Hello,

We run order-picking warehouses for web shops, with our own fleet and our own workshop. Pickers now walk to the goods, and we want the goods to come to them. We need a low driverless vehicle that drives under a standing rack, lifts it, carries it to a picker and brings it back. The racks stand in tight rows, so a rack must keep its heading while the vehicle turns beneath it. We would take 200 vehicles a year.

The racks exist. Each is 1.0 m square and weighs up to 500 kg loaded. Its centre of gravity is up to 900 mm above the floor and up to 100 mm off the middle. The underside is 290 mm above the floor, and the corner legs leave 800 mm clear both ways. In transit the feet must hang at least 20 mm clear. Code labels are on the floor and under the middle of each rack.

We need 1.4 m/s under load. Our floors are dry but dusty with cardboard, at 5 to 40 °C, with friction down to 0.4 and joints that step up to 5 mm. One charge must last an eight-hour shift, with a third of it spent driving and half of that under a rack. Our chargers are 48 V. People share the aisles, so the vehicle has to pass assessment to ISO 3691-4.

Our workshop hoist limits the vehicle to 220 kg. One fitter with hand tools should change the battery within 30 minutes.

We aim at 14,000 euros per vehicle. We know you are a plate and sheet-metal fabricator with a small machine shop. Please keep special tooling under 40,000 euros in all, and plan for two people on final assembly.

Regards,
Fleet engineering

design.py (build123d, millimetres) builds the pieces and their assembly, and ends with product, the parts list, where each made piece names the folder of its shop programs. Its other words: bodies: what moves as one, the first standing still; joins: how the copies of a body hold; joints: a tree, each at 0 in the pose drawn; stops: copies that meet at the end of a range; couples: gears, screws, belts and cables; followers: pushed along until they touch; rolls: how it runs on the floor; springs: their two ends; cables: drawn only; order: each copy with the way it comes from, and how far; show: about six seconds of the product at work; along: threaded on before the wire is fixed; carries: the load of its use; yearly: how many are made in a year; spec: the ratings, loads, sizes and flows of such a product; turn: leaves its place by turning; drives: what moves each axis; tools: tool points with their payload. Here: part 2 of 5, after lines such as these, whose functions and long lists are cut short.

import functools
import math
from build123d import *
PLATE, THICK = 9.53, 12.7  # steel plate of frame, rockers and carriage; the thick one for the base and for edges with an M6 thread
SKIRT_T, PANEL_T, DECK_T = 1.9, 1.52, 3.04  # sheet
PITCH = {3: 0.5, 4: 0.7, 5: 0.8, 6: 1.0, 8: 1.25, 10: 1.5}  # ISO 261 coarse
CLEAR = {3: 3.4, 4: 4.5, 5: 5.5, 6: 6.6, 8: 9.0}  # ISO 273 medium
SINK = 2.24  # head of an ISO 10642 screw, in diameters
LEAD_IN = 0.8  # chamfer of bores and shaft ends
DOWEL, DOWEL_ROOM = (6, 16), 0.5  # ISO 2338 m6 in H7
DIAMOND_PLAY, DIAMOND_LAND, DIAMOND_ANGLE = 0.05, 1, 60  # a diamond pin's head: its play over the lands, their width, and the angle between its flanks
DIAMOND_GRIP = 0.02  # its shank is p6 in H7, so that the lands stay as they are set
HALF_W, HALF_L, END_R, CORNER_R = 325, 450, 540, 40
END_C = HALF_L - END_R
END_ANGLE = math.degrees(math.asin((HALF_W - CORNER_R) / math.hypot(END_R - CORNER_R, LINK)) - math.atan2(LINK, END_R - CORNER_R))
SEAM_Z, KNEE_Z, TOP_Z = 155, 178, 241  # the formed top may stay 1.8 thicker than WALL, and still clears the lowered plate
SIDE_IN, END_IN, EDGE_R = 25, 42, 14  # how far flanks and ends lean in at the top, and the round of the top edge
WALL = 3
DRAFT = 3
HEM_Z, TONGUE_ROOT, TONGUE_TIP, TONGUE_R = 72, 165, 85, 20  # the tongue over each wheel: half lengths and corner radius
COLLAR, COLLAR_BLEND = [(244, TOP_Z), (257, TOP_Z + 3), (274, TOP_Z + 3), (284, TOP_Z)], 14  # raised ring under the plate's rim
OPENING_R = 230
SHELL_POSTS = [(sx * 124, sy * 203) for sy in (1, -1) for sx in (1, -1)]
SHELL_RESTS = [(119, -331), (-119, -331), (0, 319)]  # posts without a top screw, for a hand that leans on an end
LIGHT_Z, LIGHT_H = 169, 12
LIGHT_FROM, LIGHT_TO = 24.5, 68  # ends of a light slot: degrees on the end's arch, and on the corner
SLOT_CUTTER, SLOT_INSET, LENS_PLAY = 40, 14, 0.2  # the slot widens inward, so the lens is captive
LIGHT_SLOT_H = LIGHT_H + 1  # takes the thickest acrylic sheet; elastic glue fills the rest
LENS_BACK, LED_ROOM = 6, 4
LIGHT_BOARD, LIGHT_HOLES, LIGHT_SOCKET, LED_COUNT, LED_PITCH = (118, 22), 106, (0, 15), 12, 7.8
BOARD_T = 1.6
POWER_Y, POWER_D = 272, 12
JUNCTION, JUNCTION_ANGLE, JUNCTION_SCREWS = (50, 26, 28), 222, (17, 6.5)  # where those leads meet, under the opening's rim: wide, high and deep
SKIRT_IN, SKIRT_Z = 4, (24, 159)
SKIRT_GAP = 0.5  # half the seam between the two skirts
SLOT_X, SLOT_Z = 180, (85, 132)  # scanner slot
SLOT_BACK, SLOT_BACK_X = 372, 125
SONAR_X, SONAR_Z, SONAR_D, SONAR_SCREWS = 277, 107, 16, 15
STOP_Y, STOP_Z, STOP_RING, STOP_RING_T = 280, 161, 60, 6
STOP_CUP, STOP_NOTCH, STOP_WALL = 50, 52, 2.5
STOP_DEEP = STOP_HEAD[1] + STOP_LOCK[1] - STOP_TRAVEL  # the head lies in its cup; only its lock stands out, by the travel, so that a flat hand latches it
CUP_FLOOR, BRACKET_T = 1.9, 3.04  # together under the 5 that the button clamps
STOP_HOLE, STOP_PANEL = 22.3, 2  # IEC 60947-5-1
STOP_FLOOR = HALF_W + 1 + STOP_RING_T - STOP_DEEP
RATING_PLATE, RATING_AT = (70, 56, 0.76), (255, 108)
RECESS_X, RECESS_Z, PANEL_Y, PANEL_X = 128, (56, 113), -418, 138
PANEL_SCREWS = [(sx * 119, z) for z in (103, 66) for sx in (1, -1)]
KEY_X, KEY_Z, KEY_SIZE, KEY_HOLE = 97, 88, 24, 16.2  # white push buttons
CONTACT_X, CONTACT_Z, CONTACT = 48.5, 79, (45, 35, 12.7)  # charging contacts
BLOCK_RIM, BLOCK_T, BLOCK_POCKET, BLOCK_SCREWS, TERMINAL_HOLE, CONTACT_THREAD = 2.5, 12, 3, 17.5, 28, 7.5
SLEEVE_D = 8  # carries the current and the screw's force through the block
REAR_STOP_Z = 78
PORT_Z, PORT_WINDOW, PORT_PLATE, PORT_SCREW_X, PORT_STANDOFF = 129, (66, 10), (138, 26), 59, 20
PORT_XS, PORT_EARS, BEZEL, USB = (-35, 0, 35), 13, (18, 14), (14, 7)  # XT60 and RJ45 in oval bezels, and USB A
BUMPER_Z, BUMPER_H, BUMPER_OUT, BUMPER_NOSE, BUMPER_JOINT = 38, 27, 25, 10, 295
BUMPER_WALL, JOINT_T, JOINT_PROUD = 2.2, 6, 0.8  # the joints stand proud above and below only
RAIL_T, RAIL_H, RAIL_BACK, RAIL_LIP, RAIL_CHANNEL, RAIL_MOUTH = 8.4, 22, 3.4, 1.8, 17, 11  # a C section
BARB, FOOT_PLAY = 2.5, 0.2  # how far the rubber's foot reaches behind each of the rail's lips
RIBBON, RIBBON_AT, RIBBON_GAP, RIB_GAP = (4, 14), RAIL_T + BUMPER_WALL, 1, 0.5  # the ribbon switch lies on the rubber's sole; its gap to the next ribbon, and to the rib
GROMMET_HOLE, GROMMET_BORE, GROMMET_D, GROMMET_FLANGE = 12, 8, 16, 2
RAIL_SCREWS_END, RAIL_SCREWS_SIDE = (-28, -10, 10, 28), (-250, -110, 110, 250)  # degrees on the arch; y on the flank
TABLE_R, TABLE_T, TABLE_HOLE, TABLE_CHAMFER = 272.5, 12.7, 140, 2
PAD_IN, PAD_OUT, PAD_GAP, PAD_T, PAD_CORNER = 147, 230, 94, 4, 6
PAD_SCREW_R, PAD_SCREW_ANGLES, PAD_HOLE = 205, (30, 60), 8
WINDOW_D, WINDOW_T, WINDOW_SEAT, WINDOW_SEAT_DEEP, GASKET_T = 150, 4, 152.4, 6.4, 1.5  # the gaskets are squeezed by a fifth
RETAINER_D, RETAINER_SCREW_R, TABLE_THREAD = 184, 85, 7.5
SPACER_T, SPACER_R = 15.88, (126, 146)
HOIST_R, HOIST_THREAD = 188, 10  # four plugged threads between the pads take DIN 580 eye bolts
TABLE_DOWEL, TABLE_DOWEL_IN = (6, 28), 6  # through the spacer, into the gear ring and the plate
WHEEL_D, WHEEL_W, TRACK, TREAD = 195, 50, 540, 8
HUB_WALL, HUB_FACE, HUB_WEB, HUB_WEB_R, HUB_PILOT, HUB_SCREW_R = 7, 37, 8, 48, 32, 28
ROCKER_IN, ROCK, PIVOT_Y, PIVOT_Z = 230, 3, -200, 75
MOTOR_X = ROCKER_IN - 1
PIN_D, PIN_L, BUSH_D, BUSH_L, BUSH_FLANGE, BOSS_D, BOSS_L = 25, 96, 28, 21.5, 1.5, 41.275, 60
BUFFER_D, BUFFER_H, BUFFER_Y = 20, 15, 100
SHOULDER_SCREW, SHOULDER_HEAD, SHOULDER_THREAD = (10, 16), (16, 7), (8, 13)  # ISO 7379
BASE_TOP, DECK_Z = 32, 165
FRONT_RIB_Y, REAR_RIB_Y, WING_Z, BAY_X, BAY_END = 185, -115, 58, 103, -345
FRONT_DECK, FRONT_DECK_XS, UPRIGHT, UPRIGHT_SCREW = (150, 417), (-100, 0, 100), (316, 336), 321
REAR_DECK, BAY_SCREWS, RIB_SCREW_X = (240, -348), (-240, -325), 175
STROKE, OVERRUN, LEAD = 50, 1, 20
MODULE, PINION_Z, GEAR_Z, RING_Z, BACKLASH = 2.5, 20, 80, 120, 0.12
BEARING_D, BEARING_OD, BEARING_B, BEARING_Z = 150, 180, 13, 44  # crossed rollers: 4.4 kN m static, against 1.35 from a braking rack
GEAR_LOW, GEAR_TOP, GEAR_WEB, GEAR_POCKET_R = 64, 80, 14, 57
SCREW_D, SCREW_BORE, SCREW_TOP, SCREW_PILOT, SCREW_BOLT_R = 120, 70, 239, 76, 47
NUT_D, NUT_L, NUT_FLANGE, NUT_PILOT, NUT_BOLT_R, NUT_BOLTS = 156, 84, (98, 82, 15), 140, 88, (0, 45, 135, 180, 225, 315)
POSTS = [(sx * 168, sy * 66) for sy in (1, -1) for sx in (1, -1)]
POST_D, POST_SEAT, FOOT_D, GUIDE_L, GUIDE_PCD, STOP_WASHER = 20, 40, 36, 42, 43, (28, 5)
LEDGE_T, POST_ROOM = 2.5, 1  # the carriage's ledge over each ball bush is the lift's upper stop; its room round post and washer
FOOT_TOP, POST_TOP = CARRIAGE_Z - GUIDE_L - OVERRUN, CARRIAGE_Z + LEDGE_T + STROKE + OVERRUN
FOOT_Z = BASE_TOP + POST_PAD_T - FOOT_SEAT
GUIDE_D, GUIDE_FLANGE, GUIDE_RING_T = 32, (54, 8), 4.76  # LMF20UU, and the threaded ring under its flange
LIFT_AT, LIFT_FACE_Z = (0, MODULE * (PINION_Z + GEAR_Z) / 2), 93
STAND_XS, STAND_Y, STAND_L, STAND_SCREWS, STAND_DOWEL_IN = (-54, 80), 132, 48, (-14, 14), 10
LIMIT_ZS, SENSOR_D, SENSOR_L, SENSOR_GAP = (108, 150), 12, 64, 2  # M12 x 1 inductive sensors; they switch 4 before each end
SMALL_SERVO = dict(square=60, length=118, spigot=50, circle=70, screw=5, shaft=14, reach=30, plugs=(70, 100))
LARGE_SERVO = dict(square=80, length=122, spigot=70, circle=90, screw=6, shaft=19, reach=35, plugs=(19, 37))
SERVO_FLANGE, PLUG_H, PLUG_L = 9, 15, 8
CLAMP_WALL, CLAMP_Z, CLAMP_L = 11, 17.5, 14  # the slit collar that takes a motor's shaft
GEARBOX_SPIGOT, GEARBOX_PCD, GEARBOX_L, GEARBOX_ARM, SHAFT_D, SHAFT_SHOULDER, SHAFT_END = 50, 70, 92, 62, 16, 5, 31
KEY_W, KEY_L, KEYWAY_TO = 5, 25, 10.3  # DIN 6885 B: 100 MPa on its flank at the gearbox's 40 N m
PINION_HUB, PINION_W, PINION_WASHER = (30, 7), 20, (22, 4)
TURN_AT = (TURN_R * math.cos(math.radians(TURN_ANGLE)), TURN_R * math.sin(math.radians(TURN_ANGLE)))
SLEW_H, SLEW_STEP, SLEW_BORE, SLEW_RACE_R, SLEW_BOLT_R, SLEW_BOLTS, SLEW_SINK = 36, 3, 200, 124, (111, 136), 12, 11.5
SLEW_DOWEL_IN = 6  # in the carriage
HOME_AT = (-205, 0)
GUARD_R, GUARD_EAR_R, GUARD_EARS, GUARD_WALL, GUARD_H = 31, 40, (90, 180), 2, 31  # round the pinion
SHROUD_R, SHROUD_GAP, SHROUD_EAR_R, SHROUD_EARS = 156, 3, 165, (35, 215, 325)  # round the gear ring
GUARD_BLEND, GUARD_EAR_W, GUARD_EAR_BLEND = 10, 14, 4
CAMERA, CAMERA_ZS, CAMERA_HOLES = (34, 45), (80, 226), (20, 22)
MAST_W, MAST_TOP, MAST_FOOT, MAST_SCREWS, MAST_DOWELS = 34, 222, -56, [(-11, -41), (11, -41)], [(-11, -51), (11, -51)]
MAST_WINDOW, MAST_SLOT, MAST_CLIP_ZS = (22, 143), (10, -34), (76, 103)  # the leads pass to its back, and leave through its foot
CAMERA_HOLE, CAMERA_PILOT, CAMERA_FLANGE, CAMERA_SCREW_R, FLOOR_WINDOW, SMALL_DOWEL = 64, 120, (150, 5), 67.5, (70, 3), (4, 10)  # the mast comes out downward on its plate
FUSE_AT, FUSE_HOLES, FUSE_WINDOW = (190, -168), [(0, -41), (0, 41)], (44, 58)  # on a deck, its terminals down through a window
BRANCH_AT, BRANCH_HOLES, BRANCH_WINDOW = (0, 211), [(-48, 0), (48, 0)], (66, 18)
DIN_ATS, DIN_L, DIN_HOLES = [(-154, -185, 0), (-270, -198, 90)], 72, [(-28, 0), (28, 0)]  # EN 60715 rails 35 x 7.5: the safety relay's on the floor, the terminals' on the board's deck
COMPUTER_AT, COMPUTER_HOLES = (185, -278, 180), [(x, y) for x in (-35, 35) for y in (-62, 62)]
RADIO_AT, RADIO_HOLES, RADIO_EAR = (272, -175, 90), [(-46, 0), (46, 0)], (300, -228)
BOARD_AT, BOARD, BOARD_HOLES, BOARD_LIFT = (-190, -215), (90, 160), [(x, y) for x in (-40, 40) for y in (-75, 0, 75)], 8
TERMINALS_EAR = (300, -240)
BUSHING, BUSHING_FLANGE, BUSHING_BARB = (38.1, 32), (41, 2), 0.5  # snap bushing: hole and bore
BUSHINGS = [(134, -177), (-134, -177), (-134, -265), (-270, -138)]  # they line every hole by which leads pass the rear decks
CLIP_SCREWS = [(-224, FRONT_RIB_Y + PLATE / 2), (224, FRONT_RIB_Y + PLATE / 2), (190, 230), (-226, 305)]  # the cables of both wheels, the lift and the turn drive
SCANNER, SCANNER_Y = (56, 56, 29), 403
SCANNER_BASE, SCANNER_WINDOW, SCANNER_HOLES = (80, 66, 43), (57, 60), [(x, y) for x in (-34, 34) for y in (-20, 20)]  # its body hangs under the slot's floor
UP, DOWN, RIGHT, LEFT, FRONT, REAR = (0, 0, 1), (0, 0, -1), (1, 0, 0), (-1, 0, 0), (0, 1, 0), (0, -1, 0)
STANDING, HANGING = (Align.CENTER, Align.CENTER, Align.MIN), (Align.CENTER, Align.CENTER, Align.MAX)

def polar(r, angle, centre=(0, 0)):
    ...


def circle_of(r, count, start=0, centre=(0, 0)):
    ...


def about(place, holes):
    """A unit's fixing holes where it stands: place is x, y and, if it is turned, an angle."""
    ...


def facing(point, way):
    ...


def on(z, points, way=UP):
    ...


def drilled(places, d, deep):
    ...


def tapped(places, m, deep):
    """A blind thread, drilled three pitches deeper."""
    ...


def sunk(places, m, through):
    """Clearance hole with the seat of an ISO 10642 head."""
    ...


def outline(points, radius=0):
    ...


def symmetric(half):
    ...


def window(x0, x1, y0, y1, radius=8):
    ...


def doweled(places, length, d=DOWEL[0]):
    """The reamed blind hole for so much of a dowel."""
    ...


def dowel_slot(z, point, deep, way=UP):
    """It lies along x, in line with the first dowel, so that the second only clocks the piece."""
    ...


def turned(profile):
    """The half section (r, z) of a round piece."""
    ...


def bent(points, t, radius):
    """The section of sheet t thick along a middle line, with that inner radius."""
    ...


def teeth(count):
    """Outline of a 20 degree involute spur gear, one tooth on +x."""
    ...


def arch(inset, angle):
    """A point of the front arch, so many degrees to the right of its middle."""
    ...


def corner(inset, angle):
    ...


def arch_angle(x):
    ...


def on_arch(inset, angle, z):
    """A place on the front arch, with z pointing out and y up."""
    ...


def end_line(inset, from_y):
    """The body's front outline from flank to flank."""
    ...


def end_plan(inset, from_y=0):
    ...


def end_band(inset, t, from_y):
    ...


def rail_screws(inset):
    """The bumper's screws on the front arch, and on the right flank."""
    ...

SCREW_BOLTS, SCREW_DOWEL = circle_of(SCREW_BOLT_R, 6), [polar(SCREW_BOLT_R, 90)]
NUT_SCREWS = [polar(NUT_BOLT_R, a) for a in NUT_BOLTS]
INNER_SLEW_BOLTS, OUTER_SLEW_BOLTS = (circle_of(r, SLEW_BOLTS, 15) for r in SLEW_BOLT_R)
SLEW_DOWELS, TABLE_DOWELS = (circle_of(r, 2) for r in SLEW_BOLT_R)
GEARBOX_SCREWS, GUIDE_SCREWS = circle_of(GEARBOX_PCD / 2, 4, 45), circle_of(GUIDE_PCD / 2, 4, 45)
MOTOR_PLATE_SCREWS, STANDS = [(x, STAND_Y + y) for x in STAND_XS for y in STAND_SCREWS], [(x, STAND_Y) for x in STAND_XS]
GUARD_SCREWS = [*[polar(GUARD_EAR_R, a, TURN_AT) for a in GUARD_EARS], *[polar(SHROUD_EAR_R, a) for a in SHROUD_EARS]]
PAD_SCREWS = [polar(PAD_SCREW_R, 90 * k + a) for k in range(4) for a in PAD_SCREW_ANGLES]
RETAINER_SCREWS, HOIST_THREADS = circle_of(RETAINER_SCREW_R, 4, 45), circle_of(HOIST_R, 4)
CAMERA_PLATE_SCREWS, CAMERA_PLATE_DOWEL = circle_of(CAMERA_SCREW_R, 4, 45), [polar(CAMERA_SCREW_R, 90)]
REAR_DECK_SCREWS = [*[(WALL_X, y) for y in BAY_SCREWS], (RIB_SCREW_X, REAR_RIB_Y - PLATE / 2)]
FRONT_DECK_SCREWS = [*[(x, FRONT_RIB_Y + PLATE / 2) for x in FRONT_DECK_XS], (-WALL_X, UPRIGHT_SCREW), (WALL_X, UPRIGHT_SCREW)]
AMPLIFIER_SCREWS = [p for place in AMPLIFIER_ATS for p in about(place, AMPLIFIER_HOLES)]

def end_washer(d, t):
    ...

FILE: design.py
def make_pinion_washer():
    return end_washer(*PINION_WASHER)


def make_stop_washer():
    return end_washer(*STOP_WASHER)


def make_motor_plate():
    with BuildPart() as plate:
        with BuildSketch():
            with Locations((sum(STAND_XS) / 2, LIFT_AT[1])):
                RectangleRounded(STAND_XS[1] - STAND_XS[0] + 22, 70, 6)
            with Locations(LIFT_AT):
                Circle(GEARBOX_SPIGOT / 2, mode=Mode.SUBTRACT)  # H7
        extrude(amount=PLATE)
        sunk(on(0, about(LIFT_AT, GEARBOX_SCREWS), DOWN), 5, PLATE)
        drilled(on(PLATE, MOTOR_PLATE_SCREWS), CLEAR[6], PLATE)
        doweled(on(0, STANDS, DOWN), DOWEL[1] - STAND_DOWEL_IN)
    return plate.part


FOOT_H, FOOT_FIT = FOOT_TOP - FOOT_Z, FOOT_D - 0.03


def make_post_foot():
    """Its top is the lift's lower stop."""
    with BuildPart() as foot:
        Cylinder(FOOT_FIT / 2, FOOT_H, align=STANDING)
        drilled(on(FOOT_H, [(0, 0)]), POST_D, POST_SEAT)  # H7
        chamfer(foot.edges().filter_by(GeomType.CIRCLE).filter_by(lambda e: e.center().Z != FOOT_H - POST_SEAT), LEAD_IN)
        Hole(CLEAR[8] / 2)
    return foot.part


POST_L, POST_FIT, POST_THREADS = POST_TOP - FOOT_TOP + POST_SEAT, POST_D - 0.01, ((8, 21), (5, 14))


def make_guide_post():
    with BuildPart() as post:
        Cylinder(POST_FIT / 2, POST_L, align=STANDING)  # h6
        chamfer(post.edges().filter_by(GeomType.CIRCLE), LEAD_IN)
        tapped(on(0, [(0, 0)], DOWN), *POST_THREADS[0])
        tapped(on(POST_L, [(0, 0)]), *POST_THREADS[1])
    return post.part


def make_guide_ring():
    """The nut for a ball bush's four screws. They are tightened from above once the bush has found its post."""
    with BuildPart() as ring:
        Cylinder(GUIDE_FLANGE[0] / 2, GUIDE_RING_T, align=STANDING)
        Hole(GUIDE_D / 2 + 0.5)
        drilled(on(GUIDE_RING_T, GUIDE_SCREWS), 5, GUIDE_RING_T)
    return ring.part


STOP_RECESS = (STOP_WASHER[0] + 2 * POST_ROOM, PLATE - LEDGE_T)


def make_carriage():
    lobes = [((0, 0), SLEW_RACE_R + 2), *[(p, 30) for p in POSTS], (TURN_AT, GUARD_EAR_R + 7), (HOME_AT, 16)]
    with BuildPart() as carriage:
        with BuildSketch():
            for centre, r in lobes:
                with Locations(centre):
                    Circle(r)
            make_hull()
            Circle(SHROUD_R + GUARD_WALL)  # closes the guard from below
            Circle(NUT_PILOT / 2, mode=Mode.SUBTRACT)  # H7
            with Locations(TURN_AT):
                Circle(GEARBOX_SPIGOT / 2, mode=Mode.SUBTRACT)  # H7
            with Locations(*POSTS):
                Circle(POST_D / 2 + POST_ROOM, mode=Mode.SUBTRACT)
        extrude(amount=PLATE)
        drilled(on(PLATE, POSTS), *STOP_RECESS)
        drilled(on(PLATE, [HOME_AT]), SENSOR_D, PLATE)
        drilled(on(PLATE, NUT_SCREWS), CLEAR[8], PLATE)
        drilled(on(PLATE, INNER_SLEW_BOLTS), 8, PLATE)
        doweled(on(PLATE, SLEW_DOWELS[:1]), SLEW_DOWEL_IN)
        dowel_slot(PLATE, SLEW_DOWELS[1], SLEW_DOWEL_IN + DOWEL_ROOM)
        drilled(on(PLATE, GUARD_SCREWS), 4, PLATE)
        sunk(on(PLATE, [*about(TURN_AT, GEARBOX_SCREWS), *[p for post in POSTS for p in about(post, GUIDE_SCREWS)]]), 5, PLATE)
    return carriage.part


def guard_plan(grow):
    with BuildSketch() as plan:
        Circle(SHROUD_R + grow)
        with Locations(TURN_AT):
            Circle(GUARD_R + grow)
        fillet(plan.vertices().sort_by_distance(TURN_AT).filter_by(lambda v: abs(math.hypot(v.X, v.Y) - SHROUD_R - grow) < 0.01)[:2], GUARD_BLEND - grow)
    return plan.sketch


def guard_form(grow):
    """The guard on its flange as one solid, or with grow = 0 the room under it."""
    plan = guard_plan(grow)
    with BuildPart() as form:
        extrude(plan, amount=GUARD_H - GUARD_WALL + grow, taper=DRAFT)
        fillet(form.faces().sort_by(Axis.Z)[-1].edges(), GUARD_WALL + grow)
        with Locations((0, 0, grow)):
            Box(3 * SHROUD_R, 3 * SHROUD_R, 20, align=HANGING)
        fillet(form.faces().filter_by(Plane.XY).sort_by(Axis.Z)[1].inner_wires()[0].edges(), 2 * GUARD_WALL - grow)
    return form.part


def guard_trim():
    """The flange is trimmed back to the wall, but for an ear at each screw."""
    plan, reach = guard_plan(GUARD_WALL), SHROUD_EAR_R - SHROUD_R
    with BuildSketch() as trim:
        add(plan)
        for point, angle in zip(GUARD_SCREWS, GUARD_EARS + SHROUD_EARS):
            with Locations(polar(-reach / 2, angle, point)):
                SlotCenterToCenter(reach, GUARD_EAR_W, rotation=angle)
        fillet([v for e in trim.edges().filter_by(GeomType.LINE) for v in e.vertices() if plan.distance_to(v) < 0.01], GUARD_EAR_BLEND)
    return trim.sketch


def make_pinion_guard():
    """Shuts in the pinion and all the ring's teeth, which a hand could reach while the plate is raised."""
    outside, inside, trim = guard_form(GUARD_WALL), guard_form(0), guard_trim()
    with BuildPart() as guard:
        extrude(trim, amount=GUARD_H, dir=UP)
        add(outside, mode=Mode.INTERSECT)
        add(inside, mode=Mode.SUBTRACT)
        Hole(SPACER_R[1] + SHROUD_GAP)
        drilled(on(GUARD_WALL, GUARD_SCREWS), CLEAR[4], GUARD_WALL)
    return guard.part


# Turntable

def make_spacer_ring():
    with BuildPart() as ring:
        Cylinder(SPACER_R[1], SPACER_T, align=STANDING)
        Hole(SPACER_R[0])
        drilled(on(SPACER_T, OUTER_SLEW_BOLTS), CLEAR[8], SPACER_T)
        drilled(on(SPACER_T, TABLE_DOWELS[:1]), TABLE_DOWEL[0], SPACER_T)  # H7
        dowel_slot(SPACER_T, TABLE_DOWELS[1], SPACER_T)
    return ring.part


def make_top_plate():
    with BuildPart() as plate:
        Cylinder(TABLE_R, TABLE_T, align=STANDING)
        Hole(TABLE_HOLE / 2)
        chamfer(plate.edges().filter_by(GeomType.CIRCLE).group_by(Axis.Z)[-1], TABLE_CHAMFER)
        drilled(on(0, [(0, 0)], DOWN), WINDOW_SEAT, WINDOW_SEAT_DEEP)
        sunk(on(TABLE_T, OUTER_SLEW_BOLTS), 8, TABLE_T)  # flush screws
        drilled(on(TABLE_T, PAD_SCREWS), 4, TABLE_T)  # the heads key the bonded pads
        drilled(on(TABLE_T, HOIST_THREADS), HOIST_THREAD, TABLE_T)
        tapped(on(0, RETAINER_SCREWS + [HOME_AT], DOWN), 4, TABLE_THREAD)
        doweled(on(0, TABLE_DOWELS[:1], DOWN), TABLE_DOWEL_IN)
        dowel_slot(0, TABLE_DOWELS[1], TABLE_DOWEL_IN + DOWEL_ROOM, DOWN)
    return plate.part


def make_grip_pad():
    with BuildPart() as pad:
        with BuildSketch() as sketch:
            Circle(PAD_OUT)
            Circle(PAD_IN, mode=Mode.SUBTRACT)
            with Locations((PAD_GAP / 2, PAD_GAP / 2)):
                Rectangle(PAD_OUT, PAD_OUT, align=Align.MIN, mode=Mode.INTERSECT)
            fillet(sketch.vertices(), PAD_CORNER)
        extrude(amount=PAD_T)
        drilled(on(PAD_T, PAD_SCREWS[:2]), PAD_HOLE, PAD_T)
    return pad.part


def make_window_gasket():
    with BuildPart() as gasket:
        Cylinder(WINDOW_SEAT / 2 - 0.2, GASKET_T, align=STANDING)
        Hole(TABLE_HOLE / 2)
    return gasket.part


def make_window_retainer():
    with BuildPart() as ring:
        Cylinder(RETAINER_D / 2, SKIRT_T, align=STANDING)
        Hole(TABLE_HOLE / 2)
        drilled(on(SKIRT_T, RETAINER_SCREWS), CLEAR[4], SKIRT_T)
    return ring.part


# Shell and lights

def flank(edge, lean, inset, bottom):
    """Half section of the shell: drafted up to the knee, then one arc in to the top."""
    slope = math.tan(math.radians(DRAFT))
    with BuildSketch() as section:
        with BuildLine():
            wall = Line((edge + SEAM_Z * slope, 0), (edge - (KNEE_Z - SEAM_Z) * slope, KNEE_Z))
            TangentArc(wall @ 1, (edge - lean, TOP_Z), tangent=wall % 1)
            Polyline((edge - lean, TOP_Z), (-10, TOP_Z), (-10, 0), wall @ 0)
        make_face()
        if inset:
            offset(amount=-inset, kind=Kind.INTERSECTION)
        with Locations((0, bottom)):
            Rectangle(2 * END_R, TOP_Z, align=Align.MIN, mode=Mode.INTERSECT)
    return section.sketch


@functools.cache
def hood(inset, bottom):
    """The shell as one solid, or with inset = WALL the room under it."""
    side, end = flank(HALF_W, SIDE_IN, inset, bottom), flank(END_R, END_IN, inset, bottom)
    with BuildPart() as solid:
        with BuildSketch(Plane.XZ):
            add(side)
            mirror(about=Plane.YZ)
        extrude(amount=END_R, both=True)
        for way in (1, -1):
            with BuildSketch(Plane((0, way * END_C, 0), (0, -way, 0), (-way, 0, 0))):
                add(end)
            revolve(axis=Axis((0, way * END_C, 0), UP), mode=Mode.INTERSECT)
        fillet([e for e in solid.edges() if e.bounding_box().size.Z > 5 and abs(e.center().X) > HALF_W / 2], CORNER_R - inset)
        fillet(solid.faces().sort_by(Axis.Z)[-1].edges(), EDGE_R - inset)
        with BuildSketch(Plane.XZ) as collar:
            add(outline([(OPENING_R, TOP_Z - 8), (OPENING_R, TOP_Z), *COLLAR, (COLLAR[-1][0] + 7, TOP_Z), (COLLAR[-1][0] + 7, TOP_Z - 8)]))
            fillet([v for v in collar.vertices() if OPENING_R + 1 < v.X < COLLAR[-1][0] + 1], COLLAR_BLEND)
            if inset:
                offset(amount=-inset, kind=Kind.INTERSECTION)
        revolve(axis=Axis.Z)
    return solid.part


def hem():
    """What the trim takes off the shell, seen from the side."""
    with BuildSketch() as below:
        add(outline(symmetric([(END_R, 0), (END_R, SEAM_Z), (TONGUE_ROOT, SEAM_Z), (TONGUE_TIP, HEM_Z)])))
        fillet([v for v in below.vertices() if abs(v.X) < HALF_L], TONGUE_R)
    return below.sketch


LIGHT_PATH = [[arch(SLOT_INSET, a) for a in (LIGHT_FROM, (LIGHT_FROM + END_ANGLE) / 2, END_ANGLE)], [corner(SLOT_INSET, a) for a in (END_ANGLE, (END_ANGLE + LIGHT_TO) / 2, LIGHT_TO)]]


def light_slot(play=0):
    """The front right light's slot in plan: the sweep of a disc cutter."""
    with BuildSketch() as slot:
        with BuildLine() as path:
            ThreePointArc(*LIGHT_PATH[0])
            Line(LIGHT_PATH[0][-1], LIGHT_PATH[1][0])
            ThreePointArc(*LIGHT_PATH[1])
        SlotArc(path.wire(), SLOT_CUTTER - 2 * play)
    return slot.sketch


LIGHT_ENDS = Vector(LIGHT_PATH[0][0]), Vector(LIGHT_PATH[1][-1])
LIGHT_WAY = (LIGHT_ENDS[1] - LIGHT_ENDS[0]).normalized()
LENS_PLACE = Location(Plane((LIGHT_ENDS[0] + LIGHT_ENDS[1]) / 2, LIGHT_WAY, UP)) * Pos(0, -LENS_BACK)  # the middle of the lens's flat back
POWER_PLACE = facing((-HALF_W + (LIGHT_Z - SEAM_Z) * math.tan(math.radians(DRAFT)), POWER_Y, LIGHT_Z), (-1, 0, math.tan(math.radians(DRAFT))))
JUNCTION_PLACE = Location(Plane((*polar(OPENING_R + 1, JUNCTION_ANGLE), TOP_Z - WALL - JUNCTION[1] / 2), (*polar(1, JUNCTION_ANGLE - 90), 0), (*polar(-1, JUNCTION_ANGLE), 0)))  # its socket faces the opening
JUNCTION_THREADS = [facing((side * JUNCTION_SCREWS[0], JUNCTION[1] / 2, -JUNCTION_SCREWS[1]), FRONT) for side in (1, -1)]
JUNCTION_HOLES = [tuple((JUNCTION_PLACE * thread).position)[:2] for thread in JUNCTION_THREADS]

def make_shell():
    slot, trim = light_slot(), hem()
    with BuildPart() as shell:
        add(hood(0, HEM_Z - 5))
        add(hood(WALL, HEM_Z - 10), mode=Mode.SUBTRACT)
        extrude(Plane.YZ * trim, amount=HALF_L, both=True, mode=Mode.SUBTRACT)
        drilled(on(TOP_Z, [(0, 0)]), 2 * OPENING_R, 2 * WALL)
        drilled(on(TOP_Z, SHELL_POSTS), CLEAR[6], 2 * WALL)
        drilled(on(TOP_Z, JUNCTION_HOLES), CLEAR[4], 2 * WALL)
        with BuildSketch(Plane.XY.offset(LIGHT_Z)):
            add(slot)
            mirror(about=Plane.YZ)
            mirror(about=Plane.XZ)
        extrude(amount=LIGHT_SLOT_H / 2, both=True, mode=Mode.SUBTRACT)
        for side in (1, -1):  # notches that pass down over the stop cups
            with BuildSketch(Plane.YZ.offset(side * HALF_W)):
                with Locations((side * STOP_Y, STOP_Z - STOP_CUP / 2)):
                    SlotCenterToCenter(STOP_CUP, STOP_NOTCH, rotation=90)
            extrude(amount=10, both=True, mode=Mode.SUBTRACT)
        drilled([POWER_PLACE], POWER_D + 0.2, 2 * WALL)
    return shell.part


def make_light_lens():
    """Flat, so that one piece turned over serves the other hand."""
    slot, body = LENS_PLACE.inverse() * light_slot(LENS_PLAY), LENS_PLACE.inverse() * end_plan(0)
    with BuildPart() as lens:
        with BuildSketch():
            add(slot)
            add(body, mode=Mode.INTERSECT)
            Rectangle((LIGHT_ENDS[1] - LIGHT_ENDS[0]).length + SLOT_CUTTER - 2, SLOT_CUTTER, align=(Align.CENTER, Align.MIN), mode=Mode.INTERSECT)
            RectangleRounded(LIGHT_HOLES - 12, 2 * LED_ROOM, 2, mode=Mode.SUBTRACT)
        extrude(amount=LIGHT_H / 2, both=True)
        tapped([facing((side * LIGHT_HOLES / 2, 0, 0), REAR) for side in (1, -1)], 3, 7.5)
    return lens.part


def make_light_board():
    with BuildPart() as board:
        with BuildSketch():
            with Locations((0, (LIGHT_BOARD[1] - LIGHT_H) / 2)):
                Rectangle(*LIGHT_BOARD)
        extrude(amount=BOARD_T)
        drilled(on(BOARD_T, [(side * LIGHT_HOLES / 2, 0) for side in (1, -1)]), 3.2, BOARD_T)
    return board.part


def make_control_board():
    with BuildPart() as board:
        Box(*BOARD, BOARD_T, align=STANDING)
        drilled(on(BOARD_T, BOARD_HOLES), 3.2, BOARD_T)
    return board.part


SHELL_POST_L, SHELL_POST_D, SHELL_POST_THREAD = TOP_Z - WALL - DECK_Z - DECK_T, 12.7, (5, 11)


def make_shell_post():
    with BuildPart() as post:
        Cylinder(SHELL_POST_D / 2, SHELL_POST_L, align=STANDING)
        chamfer(post.edges().filter_by(GeomType.CIRCLE), LEAD_IN)
        tapped(on(0, [(0, 0)], DOWN) + on(SHELL_POST_L, [(0, 0)]), *SHELL_POST_THREAD)
    return post.part


# Skirts. Both are drawn as the front one; the rear one is turned about

def skirt_wall():
    band = end_band(SKIRT_IN, SKIRT_T, SKIRT_GAP)
    at_end, at_side = rail_screws(SKIRT_IN - 1)
    with BuildPart() as wall:
        extrude(Pos(0, 0, SKIRT_Z[0]) * band, amount=SKIRT_Z[1] - SKIRT_Z[0], dir=UP)
        drilled([*at_end, *at_side, *[Rot(0, 0, 180) * p for p in at_side]], CLEAR[4], 5)
        drilled([facing((HALF_W, STOP_Y, STOP_Z), RIGHT)], STOP_NOTCH, 10)
        drilled([facing((HALF_W, BUMPER_JOINT, BUMPER_Z), RIGHT)], GROMMET_HOLE, 10)  # the bumper's leads
    return wall.part


def arch_opening(half_width, z0, z1):
    """An opening in the arch, with its ends square to the sheet."""
    angle = arch_angle(half_width)
    extrude(Pos(0, 0, z0) * outline([arch(100, -angle), arch(100, angle), arch(-100, angle), arch(-100, -angle)]), amount=z1 - z0, dir=UP, mode=Mode.SUBTRACT)


def sonar_screws(side, inset):
    """Four screws in a diamond, all along the sensor's axis."""
    return [on_arch(inset, side * arch_angle(SONAR_X), SONAR_Z) * Pos(p) for p in circle_of(SONAR_SCREWS, 4)]


def make_front_skirt():
    wall = skirt_wall()
    with BuildPart() as skirt:
        add(wall)
        arch_opening(SLOT_X, *SLOT_Z)
        for side in (1, -1):
            drilled([on_arch(SKIRT_IN - 1, side * arch_angle(SONAR_X), SONAR_Z)], SONAR_D + 0.6, 5)
            drilled(sonar_screws(side, SKIRT_IN - 1), CLEAR[3], 5)
    return skirt.part


def make_rear_skirt():
    wall = skirt_wall()
    with BuildPart() as skirt:
        add(wall)
        arch_opening(RECESS_X, *RECESS_Z)
        arch_opening(PORT_WINDOW[0], PORT_Z - PORT_WINDOW[1], PORT_Z + PORT_WINDOW[1])
    return skirt.part


SLOT_WING = arch(SKIRT_IN + SKIRT_T + 1.2, arch_angle(SLOT_X + 2))


def slot_sheet():
    """The outline of the floor and the roof of the scanner's slot."""
    inside = end_plan(SKIRT_IN + SKIRT_T)
    with BuildSketch() as sheet:
        add(outline(symmetric([(SLOT_BACK_X + 4, SLOT_BACK - 6), (SLOT_WING[0] + 9, SLOT_WING[1] - 5), (SLOT_WING[0] + 9, HALF_L)])))
        add(inside, mode=Mode.INTERSECT)
    return sheet.sketch


def make_scanner_shelf():
    sheet = slot_sheet()
    with BuildPart() as shelf:
        with BuildSketch():
            add(sheet)
            with Locations((0, SCANNER_Y)):
                RectangleRounded(*SCANNER_WINDOW, 4, mode=Mode.SUBTRACT)
        extrude(amount=SKIRT_T, dir=UP)
        drilled(on(SKIRT_T, about((0, SCANNER_Y), SCANNER_HOLES)), CLEAR[3], SKIRT_T)
    return shelf.part


def make_scanner_roof():
    sheet = slot_sheet()
    with BuildPart() as roof:
        extrude(sheet, amount=SKIRT_T, dir=UP)
        drilled(on(SKIRT_T, about((0, SCANNER_Y), SCANNER_HOLES)), 7, SKIRT_T)  # pass the scanner's screws and their driver
    return roof.part


SCANNER_WALL_BENT = symmetric([SLOT_WING, (SLOT_BACK_X, SLOT_BACK - SKIRT_T / 2)]), SKIRT_T, SKIRT_T


def make_scanner_wall():
    section = bent(*SCANNER_WALL_BENT)
    with BuildPart() as wall:
        extrude(section, amount=SLOT_Z[1] - SLOT_Z[0], dir=UP)
    return wall.part


STOP_BRACKET_X, STOP_BRACKET_W, STOP_STEP = STOP_FLOOR - CUP_FLOOR, 50, STOP_Z - STOP_CUP / 2 - 6
STOP_BRACKET_BENT = [*[(HALF_W - SKIRT_IN - SKIRT_T - BRACKET_T / 2, z) for z in (STOP_STEP - 45, STOP_STEP)],
                     *[(STOP_BRACKET_X - BRACKET_T / 2, z) for z in (STOP_STEP, STOP_Z + 20)]], BRACKET_T, BRACKET_T


def make_stop_bracket():
    section = bent(*STOP_BRACKET_BENT)
    with BuildPart() as bracket:
        extrude(Plane.XZ * section, amount=STOP_BRACKET_W / 2, both=True)
        drilled([facing((STOP_BRACKET_X, 0, STOP_Z), RIGHT)], STOP_HOLE, BRACKET_T)
    return bracket.part


CUP_INSIDE = [(STOP_CUP / 2 - STOP_WALL + 1.5, STOP_DEEP), (STOP_CUP / 2 - STOP_WALL, STOP_DEEP - 1.5), (STOP_CUP / 2 - STOP_WALL, 0), (STOP_HOLE / 2, 0), (STOP_HOLE / 2, -CUP_FLOOR)]
CUP_OUTSIDE = [(STOP_CUP / 2, -CUP_FLOOR), (STOP_CUP / 2, STOP_DEEP - STOP_RING_T), (STOP_RING / 2, STOP_DEEP - STOP_RING_T), (STOP_RING / 2, STOP_DEEP - 2), (STOP_RING / 2 - 2, STOP_DEEP)]


def make_stop_cup():
    with BuildPart() as cup:
        revolve(turned(CUP_INSIDE + CUP_OUTSIDE), Axis.Z)
    return cup.part


def make_rating_plate():
    with BuildPart() as plate:
        with BuildSketch():
            RectangleRounded(*RATING_PLATE[:2], 4)
        extrude(amount=RATING_PLATE[2])
    return plate.part


# Button panel. It is drawn facing +z, with y the height above the floor

PANEL_ARCH, PANEL_EDGES = END_R - SKIRT_IN - SKIRT_T - 0.5, (RECESS_Z[0] - PANEL_T / 2, RECESS_Z[1] + PANEL_T / 2)
PANEL_BENT = [(40, PANEL_EDGES[0]), (-PANEL_T / 2, PANEL_EDGES[0]), (-PANEL_T / 2, PANEL_EDGES[1]), (40, PANEL_EDGES[1])], PANEL_T, PANEL_T


def make_button_panel():
    section = bent(*PANEL_BENT)
    with BuildPart() as panel:
        extrude(Plane.ZY * section, amount=PANEL_X, both=True)
        with Locations(facing((0, 0, END_C + PANEL_Y), FRONT)):
            Cylinder(PANEL_ARCH, 2 * TOP_Z, mode=Mode.INTERSECT)  # the flanges follow the skirt
        drilled(on(0, PANEL_SCREWS), CLEAR[4], PANEL_T)
        drilled(on(0, [(0, REAR_STOP_Z)]), STOP_HOLE, PANEL_T)
        for side in (1, -1):
            drilled(on(0, [(side * KEY_X, KEY_Z)]), KEY_HOLE, PANEL_T)
            drilled(on(0, [(side * CONTACT_X, CONTACT_Z)]), TERMINAL_HOLE, PANEL_T)
            drilled(on(0, [(side * CONTACT_X + x, CONTACT_Z) for x in (-BLOCK_SCREWS, BLOCK_SCREWS)]), CLEAR[3], PANEL_T)
    return panel.part


CONTACT_R, CONTACT_POCKET, BLOCK = 3.5, (CONTACT[0] + 0.2, CONTACT[1] + 0.2), (CONTACT[0] + 2 * BLOCK_RIM, CONTACT[1] + 2 * BLOCK_RIM)


def make_charging_block():
    with BuildPart() as block:
        Box(*BLOCK, BLOCK_T, align=STANDING)
        with BuildSketch(Plane.XY.offset(BLOCK_T)):
            RectangleRounded(*CONTACT_POCKET, CONTACT_R)
        extrude(amount=-BLOCK_POCKET, mode=Mode.SUBTRACT)
        drilled(on(BLOCK_T, [(0, 0)]), SLEEVE_D + 0.2, BLOCK_T)
        drilled(on(BLOCK_T, [(-BLOCK_SCREWS, 0), (BLOCK_SCREWS, 0)]), 3, BLOCK_T)
    return block.part


def make_charging_contact():
    with BuildPart() as contact:
        with BuildSketch():
            RectangleRounded(CONTACT[0], CONTACT[1], CONTACT_R)
        extrude(amount=CONTACT[2])
        chamfer(contact.faces().sort_by(Axis.Z)[-1].edges(), LEAD_IN)
        tapped(on(0, [(0, 0)], DOWN), 5, CONTACT_THREAD)
    return contact.part


def make_port_plate():
    with BuildPart() as plate:
        with BuildSketch():
            RectangleRounded(*PORT_PLATE, 2)
            with Locations(*[(x, 0) for x in PORT_XS[:2]]):
                SlotOverall(BEZEL[0] + 0.4, BEZEL[1] + 0.4, mode=Mode.SUBTRACT)
            with Locations((PORT_XS[2], 0)):
                Rectangle(*USB, mode=Mode.SUBTRACT)
        extrude(amount=SKIRT_T)
        drilled(on(SKIRT_T, [(x + side * PORT_EARS, 0) for x in PORT_XS for side in (1, -1)] + [(-PORT_SCREW_X, 0), (PORT_SCREW_X, 0)]), CLEAR[3], SKIRT_T)
    return plate.part


# Bumper. Its section has x outward from the skirt and y up

def bumper_nose(grow=0):
    with BuildSketch() as nose:
        Rectangle(BUMPER_OUT, BUMPER_H + 2 * grow, align=(Align.MIN, Align.CENTER))
        fillet(nose.vertices().group_by(Axis.X)[-1], BUMPER_NOSE)
    return nose.sketch


def bumper_skin(grow=0):
    """The hollow nose, with the rib that presses the ribbon switch."""
    rib, nose = RIBBON_AT + RIBBON[0] + RIB_GAP, bumper_nose(grow)
    with BuildSketch() as skin:
        add(nose)
        RectangleRounded(2 * (BUMPER_OUT - BUMPER_WALL), BUMPER_H - 2 * BUMPER_WALL, BUMPER_NOSE - BUMPER_WALL, mode=Mode.SUBTRACT)
        with Locations((rib, 0)):
            Rectangle(BUMPER_OUT - rib - 1, BUMPER_WALL, align=(Align.MIN, Align.CENTER))
    return skin.sketch


def both_halves(upper):
    return [*[(x, -y) for x, y in upper], *reversed(upper)]


RAIL_SECTION = both_halves([(0, RAIL_H / 2), (RAIL_T, RAIL_H / 2), (RAIL_T, RAIL_MOUTH / 2 + LEAD_IN), (RAIL_T - LEAD_IN, RAIL_MOUTH / 2), (RAIL_T - RAIL_LIP, RAIL_MOUTH / 2),
                            (RAIL_T - RAIL_LIP, RAIL_CHANNEL / 2), (RAIL_BACK, RAIL_CHANNEL / 2)])
BUMPER_FOOT = both_halves([(RAIL_BACK + FOOT_PLAY, RAIL_MOUTH / 2), (RAIL_T - RAIL_LIP - 1.5, RAIL_MOUTH / 2 + BARB), (RAIL_T - RAIL_LIP, RAIL_MOUTH / 2 + BARB),
                           (RAIL_T - RAIL_LIP, RAIL_MOUTH / 2 - FOOT_PLAY), (RAIL_T, RAIL_MOUTH / 2 - FOOT_PLAY)])


def bumper_section():
    """A sole closes the nose into a tube, and its solid foot is rolled into the rail, one barb after the other, with soapy water. The skin runs on past the sole and hides the rail."""
    skin = bumper_skin()
    with BuildSketch() as section:
        add(skin)
        with Locations((RAIL_T, 0)):
            Rectangle(BUMPER_WALL, BUMPER_H, align=(Align.MIN, Align.CENTER))
        add(outline(BUMPER_FOOT))
    return section.sketch


BUMPER_FROM, SIDE_BUMPER_L = BUMPER_JOINT + JOINT_T / 2, 2 * BUMPER_JOINT - JOINT_T
RAIL_SHORT = 12  # room for the leads
RAIL_FROM, SIDE_RAIL_L = BUMPER_FROM + RAIL_SHORT / 2, SIDE_BUMPER_L - RAIL_SHORT


def round_the_end(section, from_y=BUMPER_FROM):
    path = end_line(SKIRT_IN, from_y)
    with BuildPart() as swept:
        sweep(Plane((HALF_W - SKIRT_IN, from_y, 0), RIGHT, REAR) * section, path)
    return swept.part


def make_end_bumper():
    return round_the_end(bumper_section())


def make_side_bumper():
    section = bumper_section()
    with BuildPart() as bumper:
        extrude(section, amount=SIDE_BUMPER_L / 2, both=True)
    return bumper.part


def make_bumper_joint():
    """As soft as the lengths that it joins; their ribbons run on under its rib."""
    skin = bumper_skin(JOINT_PROUD)
    with BuildPart() as joint:
        extrude(skin, amount=JOINT_T / 2, both=True)
    return joint.part


def make_end_rail():
    bar = round_the_end(outline(RAIL_SECTION), RAIL_FROM)
    with BuildPart() as rail:
        add(bar)
        sunk([on_arch(SKIRT_IN - RAIL_BACK, a, 0) for a in RAIL_SCREWS_END], 4, RAIL_BACK + 1)
    return rail.part


def make_side_rail():
    with BuildPart() as rail:
        extrude(outline(RAIL_SECTION), amount=SIDE_RAIL_L / 2, both=True)
        sunk([facing((RAIL_BACK, 0, z), RIGHT) for z in RAIL_SCREWS_SIDE], 4, RAIL_BACK)
    return rail.part


# Decks and camera mast

def rear_deck(side, threads, ear, windows=()):
    """Beside the battery. ear: how far out and back it is widened; windows: each as x, x, y, y."""
    start, front, (reach, end) = BAY_X - 2, REAR_RIB_Y + 3, REAR_DECK
    edge = [(start, front), (ear[0], front), ear, (reach, ear[1]), (reach, end + 28), (reach - 15, end), (start, end)]
    with BuildPart() as deck:
        with BuildSketch():
            add(outline([(side * x, y) for x, y in edge], 5))
            for x0, x1, y0, y1 in windows:
                window(side * x0, side * x1, y0, y1, 3)
        extrude(amount=DECK_T, dir=UP)
        drilled(on(DECK_T, [(side * x, y) for x, y in REAR_DECK_SCREWS]), CLEAR[4], DECK_T)
        drilled(on(DECK_T, [p for p in SHELL_POSTS[2:] + SHELL_RESTS[:2] if p[0] * side > 0]), CLEAR[5], DECK_T)
        drilled(on(DECK_T, [p for p in BUSHINGS if p[0] * side > 0]), BUSHING[0], DECK_T)
        for m, points in threads.items():
            drilled(on(DECK_T, points), m, DECK_T)
    return deck.part


def make_board_deck():
    return rear_deck(-1, {3: about(BOARD_AT, BOARD_HOLES), 4: about(DIN_ATS[1], DIN_HOLES)}, TERMINALS_EAR)


def make_computer_deck():
    (x, y), (width, length) = FUSE_AT, FUSE_WINDOW
    return rear_deck(1, {3: about(COMPUTER_AT, COMPUTER_HOLES) + about(RADIO_AT, RADIO_HOLES), 4: about(FUSE_AT, FUSE_HOLES)}, RADIO_EAR,
                     windows=[(x - width / 2, x + width / 2, y - length / 2, y + length / 2)])


def make_amplifier_deck():
    """It is the amplifiers' heat sink."""
    edge, rear, front = FRONT_DECK[0] - 8, FRONT_RIB_Y - 2, FRONT_DECK[1]
    (right_x, right_y), (left_x, left_y) = CLIP_SCREWS[2:]
    left_ear = [(-edge, left_y + 32), (left_x - 10, left_y + 12), (left_x - 10, left_y - 12), (-edge, left_y - 32)]
    right_ear = [(right_x + 10, rear), (right_x + 10, right_y + 12), (edge, right_y + 36)]
    with BuildPart() as deck:
        with BuildSketch():
            add(outline([(-edge, front), *left_ear, (-edge, rear), *right_ear, (edge, front)], 6))
            with Locations(BRANCH_AT):
                RectangleRounded(*BRANCH_WINDOW, 2, mode=Mode.SUBTRACT)
        extrude(amount=DECK_T, dir=UP)
        drilled(on(DECK_T, FRONT_DECK_SCREWS), CLEAR[4], DECK_T)
        drilled(on(DECK_T, SHELL_POSTS[:2] + SHELL_RESTS[2:] + CLIP_SCREWS[2:]), CLEAR[5], DECK_T)
        drilled(on(DECK_T, AMPLIFIER_SCREWS), 3, DECK_T)
        drilled(on(DECK_T, about(BRANCH_AT, BRANCH_HOLES)), 4, DECK_T)
    return deck.part


MAST_Y, MAST_BACK = -CAMERA[0] / 2, -CAMERA[0] / 2 - DECK_T
MAST_BENT = [(MAST_FOOT, BASE_TOP + DECK_T / 2), (MAST_Y - DECK_T / 2, BASE_TOP + DECK_T / 2), (MAST_Y - DECK_T / 2, MAST_TOP)], DECK_T, 4
CAMERA_MIDDLES = CAMERA_ZS[0] + CAMERA[1] / 2, CAMERA_ZS[1] - CAMERA[1] / 2
CAMERA_SCREWS = [facing((sx * CAMERA_HOLES[0] / 2, MAST_BACK, z + sz * CAMERA_HOLES[1] / 2), REAR) for z in CAMERA_MIDDLES for sx, sz in ((1, 1), (-1, -1), (1, -1), (-1, 1))]


def make_camera_mast():
    """Stands still inside the hollow screw."""
    section = bent(*MAST_BENT)
    with BuildPart() as mast:
        extrude(Plane.YZ * section, amount=MAST_W / 2, both=True)
        with Locations((0, MAST_SLOT[1], BASE_TOP)):
            Box(MAST_SLOT[0], -MAST_FOOT, DECK_T, align=(Align.CENTER, Align.MAX, Align.MIN), mode=Mode.SUBTRACT)
        drilled(on(BASE_TOP + DECK_T, MAST_SCREWS), CLEAR[4], DECK_T)
        drilled(on(BASE_TOP + DECK_T, MAST_DOWELS), SMALL_DOWEL[0], DECK_T)  # H7
        drilled(CAMERA_SCREWS, CLEAR[3], DECK_T)
        drilled([facing((0, MAST_BACK, MAST_WINDOW[1]), REAR)], MAST_WINDOW[0], DECK_T)
    return mast.part


CAMERA_PILOT_FIT, FLOOR_SEAT = CAMERA_PILOT - 0.2, (FLOOR_WINDOW[0] + 0.2, FLOOR_WINDOW[1] + 0.2)


def make_camera_plate():
    """Carries the mast, and with its window shuts the lift's hollow off from the floor."""
    with BuildPart() as plate:
        Cylinder(CAMERA_FLANGE[0] / 2, CAMERA_FLANGE[1], align=STANDING)
        Cylinder(CAMERA_PILOT_FIT / 2, THICK, align=STANDING)
        chamfer(plate.edges().group_by(Axis.Z)[-1], LEAD_IN)
        Hole(CAMERA_HOLE / 2)
        drilled(on(THICK, [(0, 0)]), *FLOOR_SEAT)
        sunk(on(0, CAMERA_PLATE_SCREWS, DOWN), 4, CAMERA_FLANGE[1])
        drilled(on(CAMERA_FLANGE[1], CAMERA_PLATE_DOWEL), SMALL_DOWEL[0], CAMERA_FLANGE[1])  # H7
        drilled(on(THICK, MAST_SCREWS), 4, THICK)
        doweled(on(THICK, MAST_DOWELS), SMALL_DOWEL[1] / 2, SMALL_DOWEL[0])
    return plate.part


def make_floor_window():
    with BuildPart() as pane:
        Cylinder(FLOOR_WINDOW[0] / 2, FLOOR_WINDOW[1], align=STANDING)
    return pane.part


# Standard parts

HEADS = {3: (5.5, 5.7, 1.65, 2.5, 2), 4: (7, 7.6, 2.2, 3, 2.5), 5: (8.5, 9.5, 2.75, 4, 3), 6: (10, 10.5, 3.3, 5, 4), 8: (13, 14, 4.4, 6, 5)}  # cap, button, its height, keys


@functools.cache
def make_screw(standard, m, length):
    cap, button, dome, large_key, small_key = HEADS[m]
    shank = [(0, -length), (0.4 * m, -length), (m / 2, 0.1 * m - length)]
    head = {"ISO4762": [(m / 2, 0), (cap / 2, 0), (cap / 2, 0.9 * m), (cap / 2 - 0.1 * m, m), (0, m)],
            "ISO7380": [(m / 2, 0), (button / 2, 0), (button / 2, 0.15 * dome), (0.45 * button, 0.4 * dome), (0.35 * button, 0.75 * dome), (0.22 * button, dome), (0, dome)],
            "ISO10642": [(m / 2, (1 - SINK) * m / 2), (SINK * m / 2, 0), (0, 0)]}[standard]
    with BuildPart() as screw:
        revolve(turned(shank + head), Axis.Z)
        with BuildSketch(Plane.XY.offset(head[-1][1])):
            RegularPolygon((large_key if standard == "ISO4762" else small_key) / 2, 6, major_radius=False)
        extrude(amount=-0.4 * m, mode=Mode.SUBTRACT)
    return screw.part


def make_hexagon_screw(m, length, flats, head):
    with BuildPart() as screw:
        with BuildSketch():
            RegularPolygon(flats / 2, 6, major_radius=False)
        extrude(amount=head)
        Cylinder(m / 2, length, align=HANGING)
        chamfer(screw.edges().group_by(Axis.Z)[0], PITCH[m] / 2)
    return screw.part


def make_set_screw(m, length):
    with BuildPart() as screw:
        Cylinder(m / 2, length, align=HANGING)
        chamfer(screw.edges().group_by(Axis.Z)[0], 0.06 * m)
        with BuildSketch():
            RegularPolygon(m / 4, 6, major_radius=False)
        extrude(amount=-0.4 * m, mode=Mode.SUBTRACT)
    return screw.part


def make_shoulder_screw():
    """The shoulder stands on z = 0."""
    with BuildPart() as screw:
        Cylinder(SHOULDER_THREAD[0] / 2, SHOULDER_THREAD[1], align=HANGING)
        Cylinder(SHOULDER_SCREW[0] / 2, SHOULDER_SCREW[1], align=STANDING)
        with Locations((0, 0, SHOULDER_SCREW[1])):
            Cylinder(SHOULDER_HEAD[0] / 2, SHOULDER_HEAD[1], align=STANDING)
        rims = screw.edges().filter_by(GeomType.CIRCLE).sort_by(Axis.Z)
        chamfer([rims[0], rims[-1]], 0.7)
        with BuildSketch(screw.faces().sort_by(Axis.Z)[-1]):
            RegularPolygon(5 / 2, 6, major_radius=False)
        extrude(amount=-4.2, mode=Mode.SUBTRACT)
    return screw.part


def make_washer(bore, d, t):
    with BuildPart() as washer:
        Cylinder(d / 2, t, align=STANDING)
        Hole(bore / 2)
    return washer.part


def make_nut(m, flats, height):
    with BuildPart() as nut:
        with BuildSketch():
            RegularPolygon(flats / 2, 6, major_radius=False)
            Circle(m / 2, mode=Mode.SUBTRACT)
        extrude(amount=height)
    return nut.part


def make_dowel(d, length):
    with BuildPart() as dowel:
        Cylinder(d / 2, length, align=STANDING)
        chamfer(dowel.edges().filter_by(GeomType.CIRCLE), 0.1 * d)
    return dowel.part


def make_diamond_pin(d, length):
    """It only clocks a piece. Its lands face along y, and are set across the line to the round dowel or pilot."""
    head, slope = d - DIAMOND_PLAY, math.tan(math.radians(DIAMOND_ANGLE / 2))
    waist = (DIAMOND_LAND + math.sqrt(head ** 2 - DIAMOND_LAND ** 2) * slope) / 2
    flanks = outline([(waist, 0), (0, waist / slope), (-waist, 0), (0, -waist / slope)])
    with BuildPart() as pin:
        Cylinder(head / 2, length, align=STANDING)
        chamfer(pin.edges().group_by(Axis.Z)[-1], LEAD_IN)
        extrude(flanks, amount=length, dir=UP, mode=Mode.INTERSECT)
        Cylinder((d + DIAMOND_GRIP) / 2, length / 2, align=STANDING)
        chamfer(pin.edges().group_by(Axis.Z)[0], 0.1 * d)
    return pin.part


def make_standoff(length):
    with BuildPart() as standoff:
        with BuildSketch():
            RegularPolygon(5.5 / 2, 6, major_radius=False)
        extrude(amount=length)
        Cylinder(1.5, 6, align=HANGING)
        drilled(on(length, [(0, 0)]), 3, 6)
    return standoff.part


KEY_PLACE = Location(Plane((SHAFT_D / 2 - 3, 0, (SHAFT_SHOULDER + SHAFT_END) / 2), UP, RIGHT))


def make_key():
    with BuildPart() as key:
        Box(KEY_L, KEY_W, KEY_W, align=STANDING)
    return key.part


def make_pivot_bush():
    outer = BUSH_D / 2 + 0.025  # oversize as sold, for an H7 bore
    with BuildPart() as bush:
        revolve(turned([(PIN_D / 2, BUSH_FLANGE), (17.5, BUSH_FLANGE), (17.5, 0), (outer, 0), (outer, BUSH_FLANGE - BUSH_L + 1),
                        (outer - 0.5, BUSH_FLANGE - BUSH_L), (PIN_D / 2, BUSH_FLANGE - BUSH_L)]), Axis.Z)
    return bush.part


def make_buffer():
    with BuildPart() as buffer:
        Cylinder(BUFFER_D / 2, BUFFER_H, align=STANDING)
        Cylinder(3, 9, align=HANGING)
    return buffer.part


def make_ball_bush():
    with BuildPart() as bush:
        Cylinder(GUIDE_D / 2, GUIDE_L, align=HANGING)
        Cylinder(GUIDE_FLANGE[0] / 2, GUIDE_FLANGE[1], align=HANGING)
        Hole(POST_D / 2)
        drilled(on(0, GUIDE_SCREWS), CLEAR[5], GUIDE_FLANGE[1])
    return bush.part


def bearing_ring(face, race):
    """One ring, from its seat to the rollers' circle; the rollers and both seals lie between the two."""
    lead, middle = math.copysign(0.6, race - face), BEARING_B / 2
    with BuildPart() as ring:
        revolve(turned([(face, 0.6), (face + lead, 0), (race, 0), (race, middle - 2.5), (race + 2.5, middle), (race, middle + 2.5), (race, BEARING_B), (face + lead, BEARING_B),
                        (face, BEARING_B - 0.6)]), Axis.Z)
    return ring.part


def make_bearing_outer():
    return bearing_ring(BEARING_OD / 2, (BEARING_D + BEARING_OD) / 4 + 0.05)


def make_bearing_inner():
    return bearing_ring(BEARING_D / 2, (BEARING_D + BEARING_OD) / 4)


def make_ball_screw():
    length, track = SCREW_TOP - GEAR_TOP, 6.5
    helix = Helix(LEAD, LEAD, SCREW_D / 2 + 2)
    with BuildPart() as groove:
        with BuildSketch(Plane.XZ):
            with Locations((SCREW_D / 2 + 2, 0)):
                Circle(track)
        sweep(path=helix, is_frenet=True)
    with BuildPart() as screw:
        Cylinder(SCREW_D / 2, length, align=STANDING, rotation=(0, 0, 40))
        for turn in range(8):
            add(groove.part.moved(Pos(0, 0, 22 + turn * LEAD)), mode=Mode.SUBTRACT)
        Cylinder(SCREW_PILOT / 2 - 0.01, 5, align=HANGING)
        Hole(SCREW_BORE / 2)
        drilled(on(0, SCREW_BOLTS, DOWN), 8, 15)
        drilled(on(0, SCREW_DOWEL, DOWN), 6, 9)
    return screw.part


def make_ball_nut():
    r, flat, t = NUT_FLANGE
    with BuildPart() as nut:
        Cylinder(r, t, align=HANGING)
        Box(2 * r, 2 * flat, t, align=HANGING, mode=Mode.INTERSECT)
        Cylinder(NUT_D / 2, NUT_L, align=HANGING)
        Cylinder(NUT_PILOT / 2 - 0.01, 6, align=STANDING)
        Hole(SCREW_D / 2 + 0.05)
        drilled(on(0, NUT_SCREWS), 8, t)
    return nut.part

def make_slewing_inner():
    height = SLEW_H - SLEW_STEP
    with BuildPart() as ring:
        revolve(turned([(SLEW_BORE / 2, 0), (SLEW_RACE_R, 0), (SLEW_RACE_R, SLEW_H / 2 - 5), (SLEW_RACE_R + 5, SLEW_H / 2), (SLEW_RACE_R, SLEW_H / 2 + 5),
                        (SLEW_RACE_R, height), (SLEW_BORE / 2, height)]), Axis.Z)
        drilled(on(height, INNER_SLEW_BOLTS), CLEAR[8], height)
        drilled(on(height, INNER_SLEW_BOLTS), 14, SLEW_SINK)
        doweled(on(0, SLEW_DOWELS, DOWN), DOWEL[1] - SLEW_DOWEL_IN)
    return ring.part


def make_slewing_outer():
    race = SLEW_RACE_R + 0.1
    with BuildPart() as ring:
        revolve(turned([(race, SLEW_STEP), (SPACER_R[1], SLEW_STEP), (SPACER_R[1], SLEW_H), (race, SLEW_H), (race, SLEW_H / 2 + 5), (race + 5, SLEW_H / 2), (race, SLEW_H / 2 - 5)]), Axis.Z)
        with BuildSketch(Plane.XY.offset(SLEW_STEP)):
            add(teeth(RING_Z))
            Circle(SPACER_R[1] - 2, mode=Mode.SUBTRACT)
        extrude(amount=PINION_W - 2)
        drilled(on(SLEW_H, OUTER_SLEW_BOLTS), 8, SLEW_H)
        doweled(on(SLEW_H, TABLE_DOWELS), TABLE_DOWEL[1] - SPACER_T - TABLE_DOWEL_IN)
    return ring.part


# Motors and gearing, bought

def make_servo(square, length, spigot, circle, screw, shaft, reach, plugs):
    """Flange at z = 0; behind it the windings, the brake and the encoder's cap. The two plugs stand on -y."""
    holes = circle_of(circle / 2, 4, 45)
    with BuildPart() as servo:
        with BuildSketch():
            RectangleRounded(square, square, 3)
        extrude(amount=-SERVO_FLANGE)
        with BuildSketch():
            Rectangle(square, square)
            with Locations(*circle_of(square / math.sqrt(2), 4, 45)):
                RectangleRounded(2 * (square / 2 - holes[0][0]) + 2.2 * screw, 2 * (square / 2 - holes[0][0]) + 2.2 * screw, screw, mode=Mode.SUBTRACT)
        extrude(amount=18 - length)
        Cylinder(square / 2 - 2, length, align=HANGING)
        chamfer(servo.edges().group_by(Axis.Z)[0], 2)
        Cylinder(spigot / 2 - 0.01, 3, align=STANDING)
        with Locations(*[(0, -square / 2, -z) for z in plugs]):
            Box(20, 2 * PLUG_H, 14)
        drilled(on(0, holes), CLEAR[screw], SERVO_FLANGE)
        drilled(on(3, [(0, 0)]), shaft + 0.1, length - 20)
    return servo.part


def make_servo_shaft(length, shaft, reach, **rest):
    with BuildPart() as rotor:
        with Locations((0, 0, reach)):
            Cylinder(shaft / 2, reach + length - 23.1, align=HANGING)
        chamfer(rotor.edges().group_by(Axis.Z)[-1], 0.5)
    return rotor.part


def collar_screw(servo):
    return facing((-4, servo["shaft"] / 2 + 4, CLAMP_Z), LEFT)


def collar_room(place, servo):
    """The case's room round the collar, and the hole for its key."""
    drilled([place * Rot(180, 0, 0)], servo["shaft"] + 2 * CLAMP_WALL + 1, CLAMP_Z + CLAMP_L / 2 + 1)
    drilled([place * collar_screw(servo) * Pos(0, 0, 64)], 8, 64)


def make_clamp_hub(length, servo):
    """A reducer's input: the collar for the motor's shaft, and the sun behind it. The motor's flange is at z = 0."""
    bore, low, high, floor = servo["shaft"] / 2, CLAMP_Z - CLAMP_L / 2, CLAMP_Z + CLAMP_L / 2, servo["reach"] + 1
    with BuildPart() as hub:
        revolve(turned([(bore, low), (bore + CLAMP_WALL, low), (bore + CLAMP_WALL, high), (2 * bore, high), (2 * bore, length), (0, length), (0, floor), (bore, floor)]), Axis.Z)
        Box(1.5, 30, floor - 1, align=(Align.CENTER, Align.MIN, Align.MIN), mode=Mode.SUBTRACT)
        drilled([collar_screw(servo) * Pos(0, 0, 20)], 7.6, 20)
        drilled([collar_screw(servo)], CLEAR[4], 4)
        drilled([collar_screw(servo)], 4, 24)
    return hub.part


REDUCER_SEAT, REDUCER_OUT = ROCKER_IN + THICK - MOTOR_X, TRACK / 2 + HUB_FACE - MOTOR_X  # from the motor's flange
LARGE_SERVO_SCREWS, SMALL_SERVO_SCREWS = (circle_of(s["circle"] / 2, 4, 45) for s in (LARGE_SERVO, SMALL_SERVO))
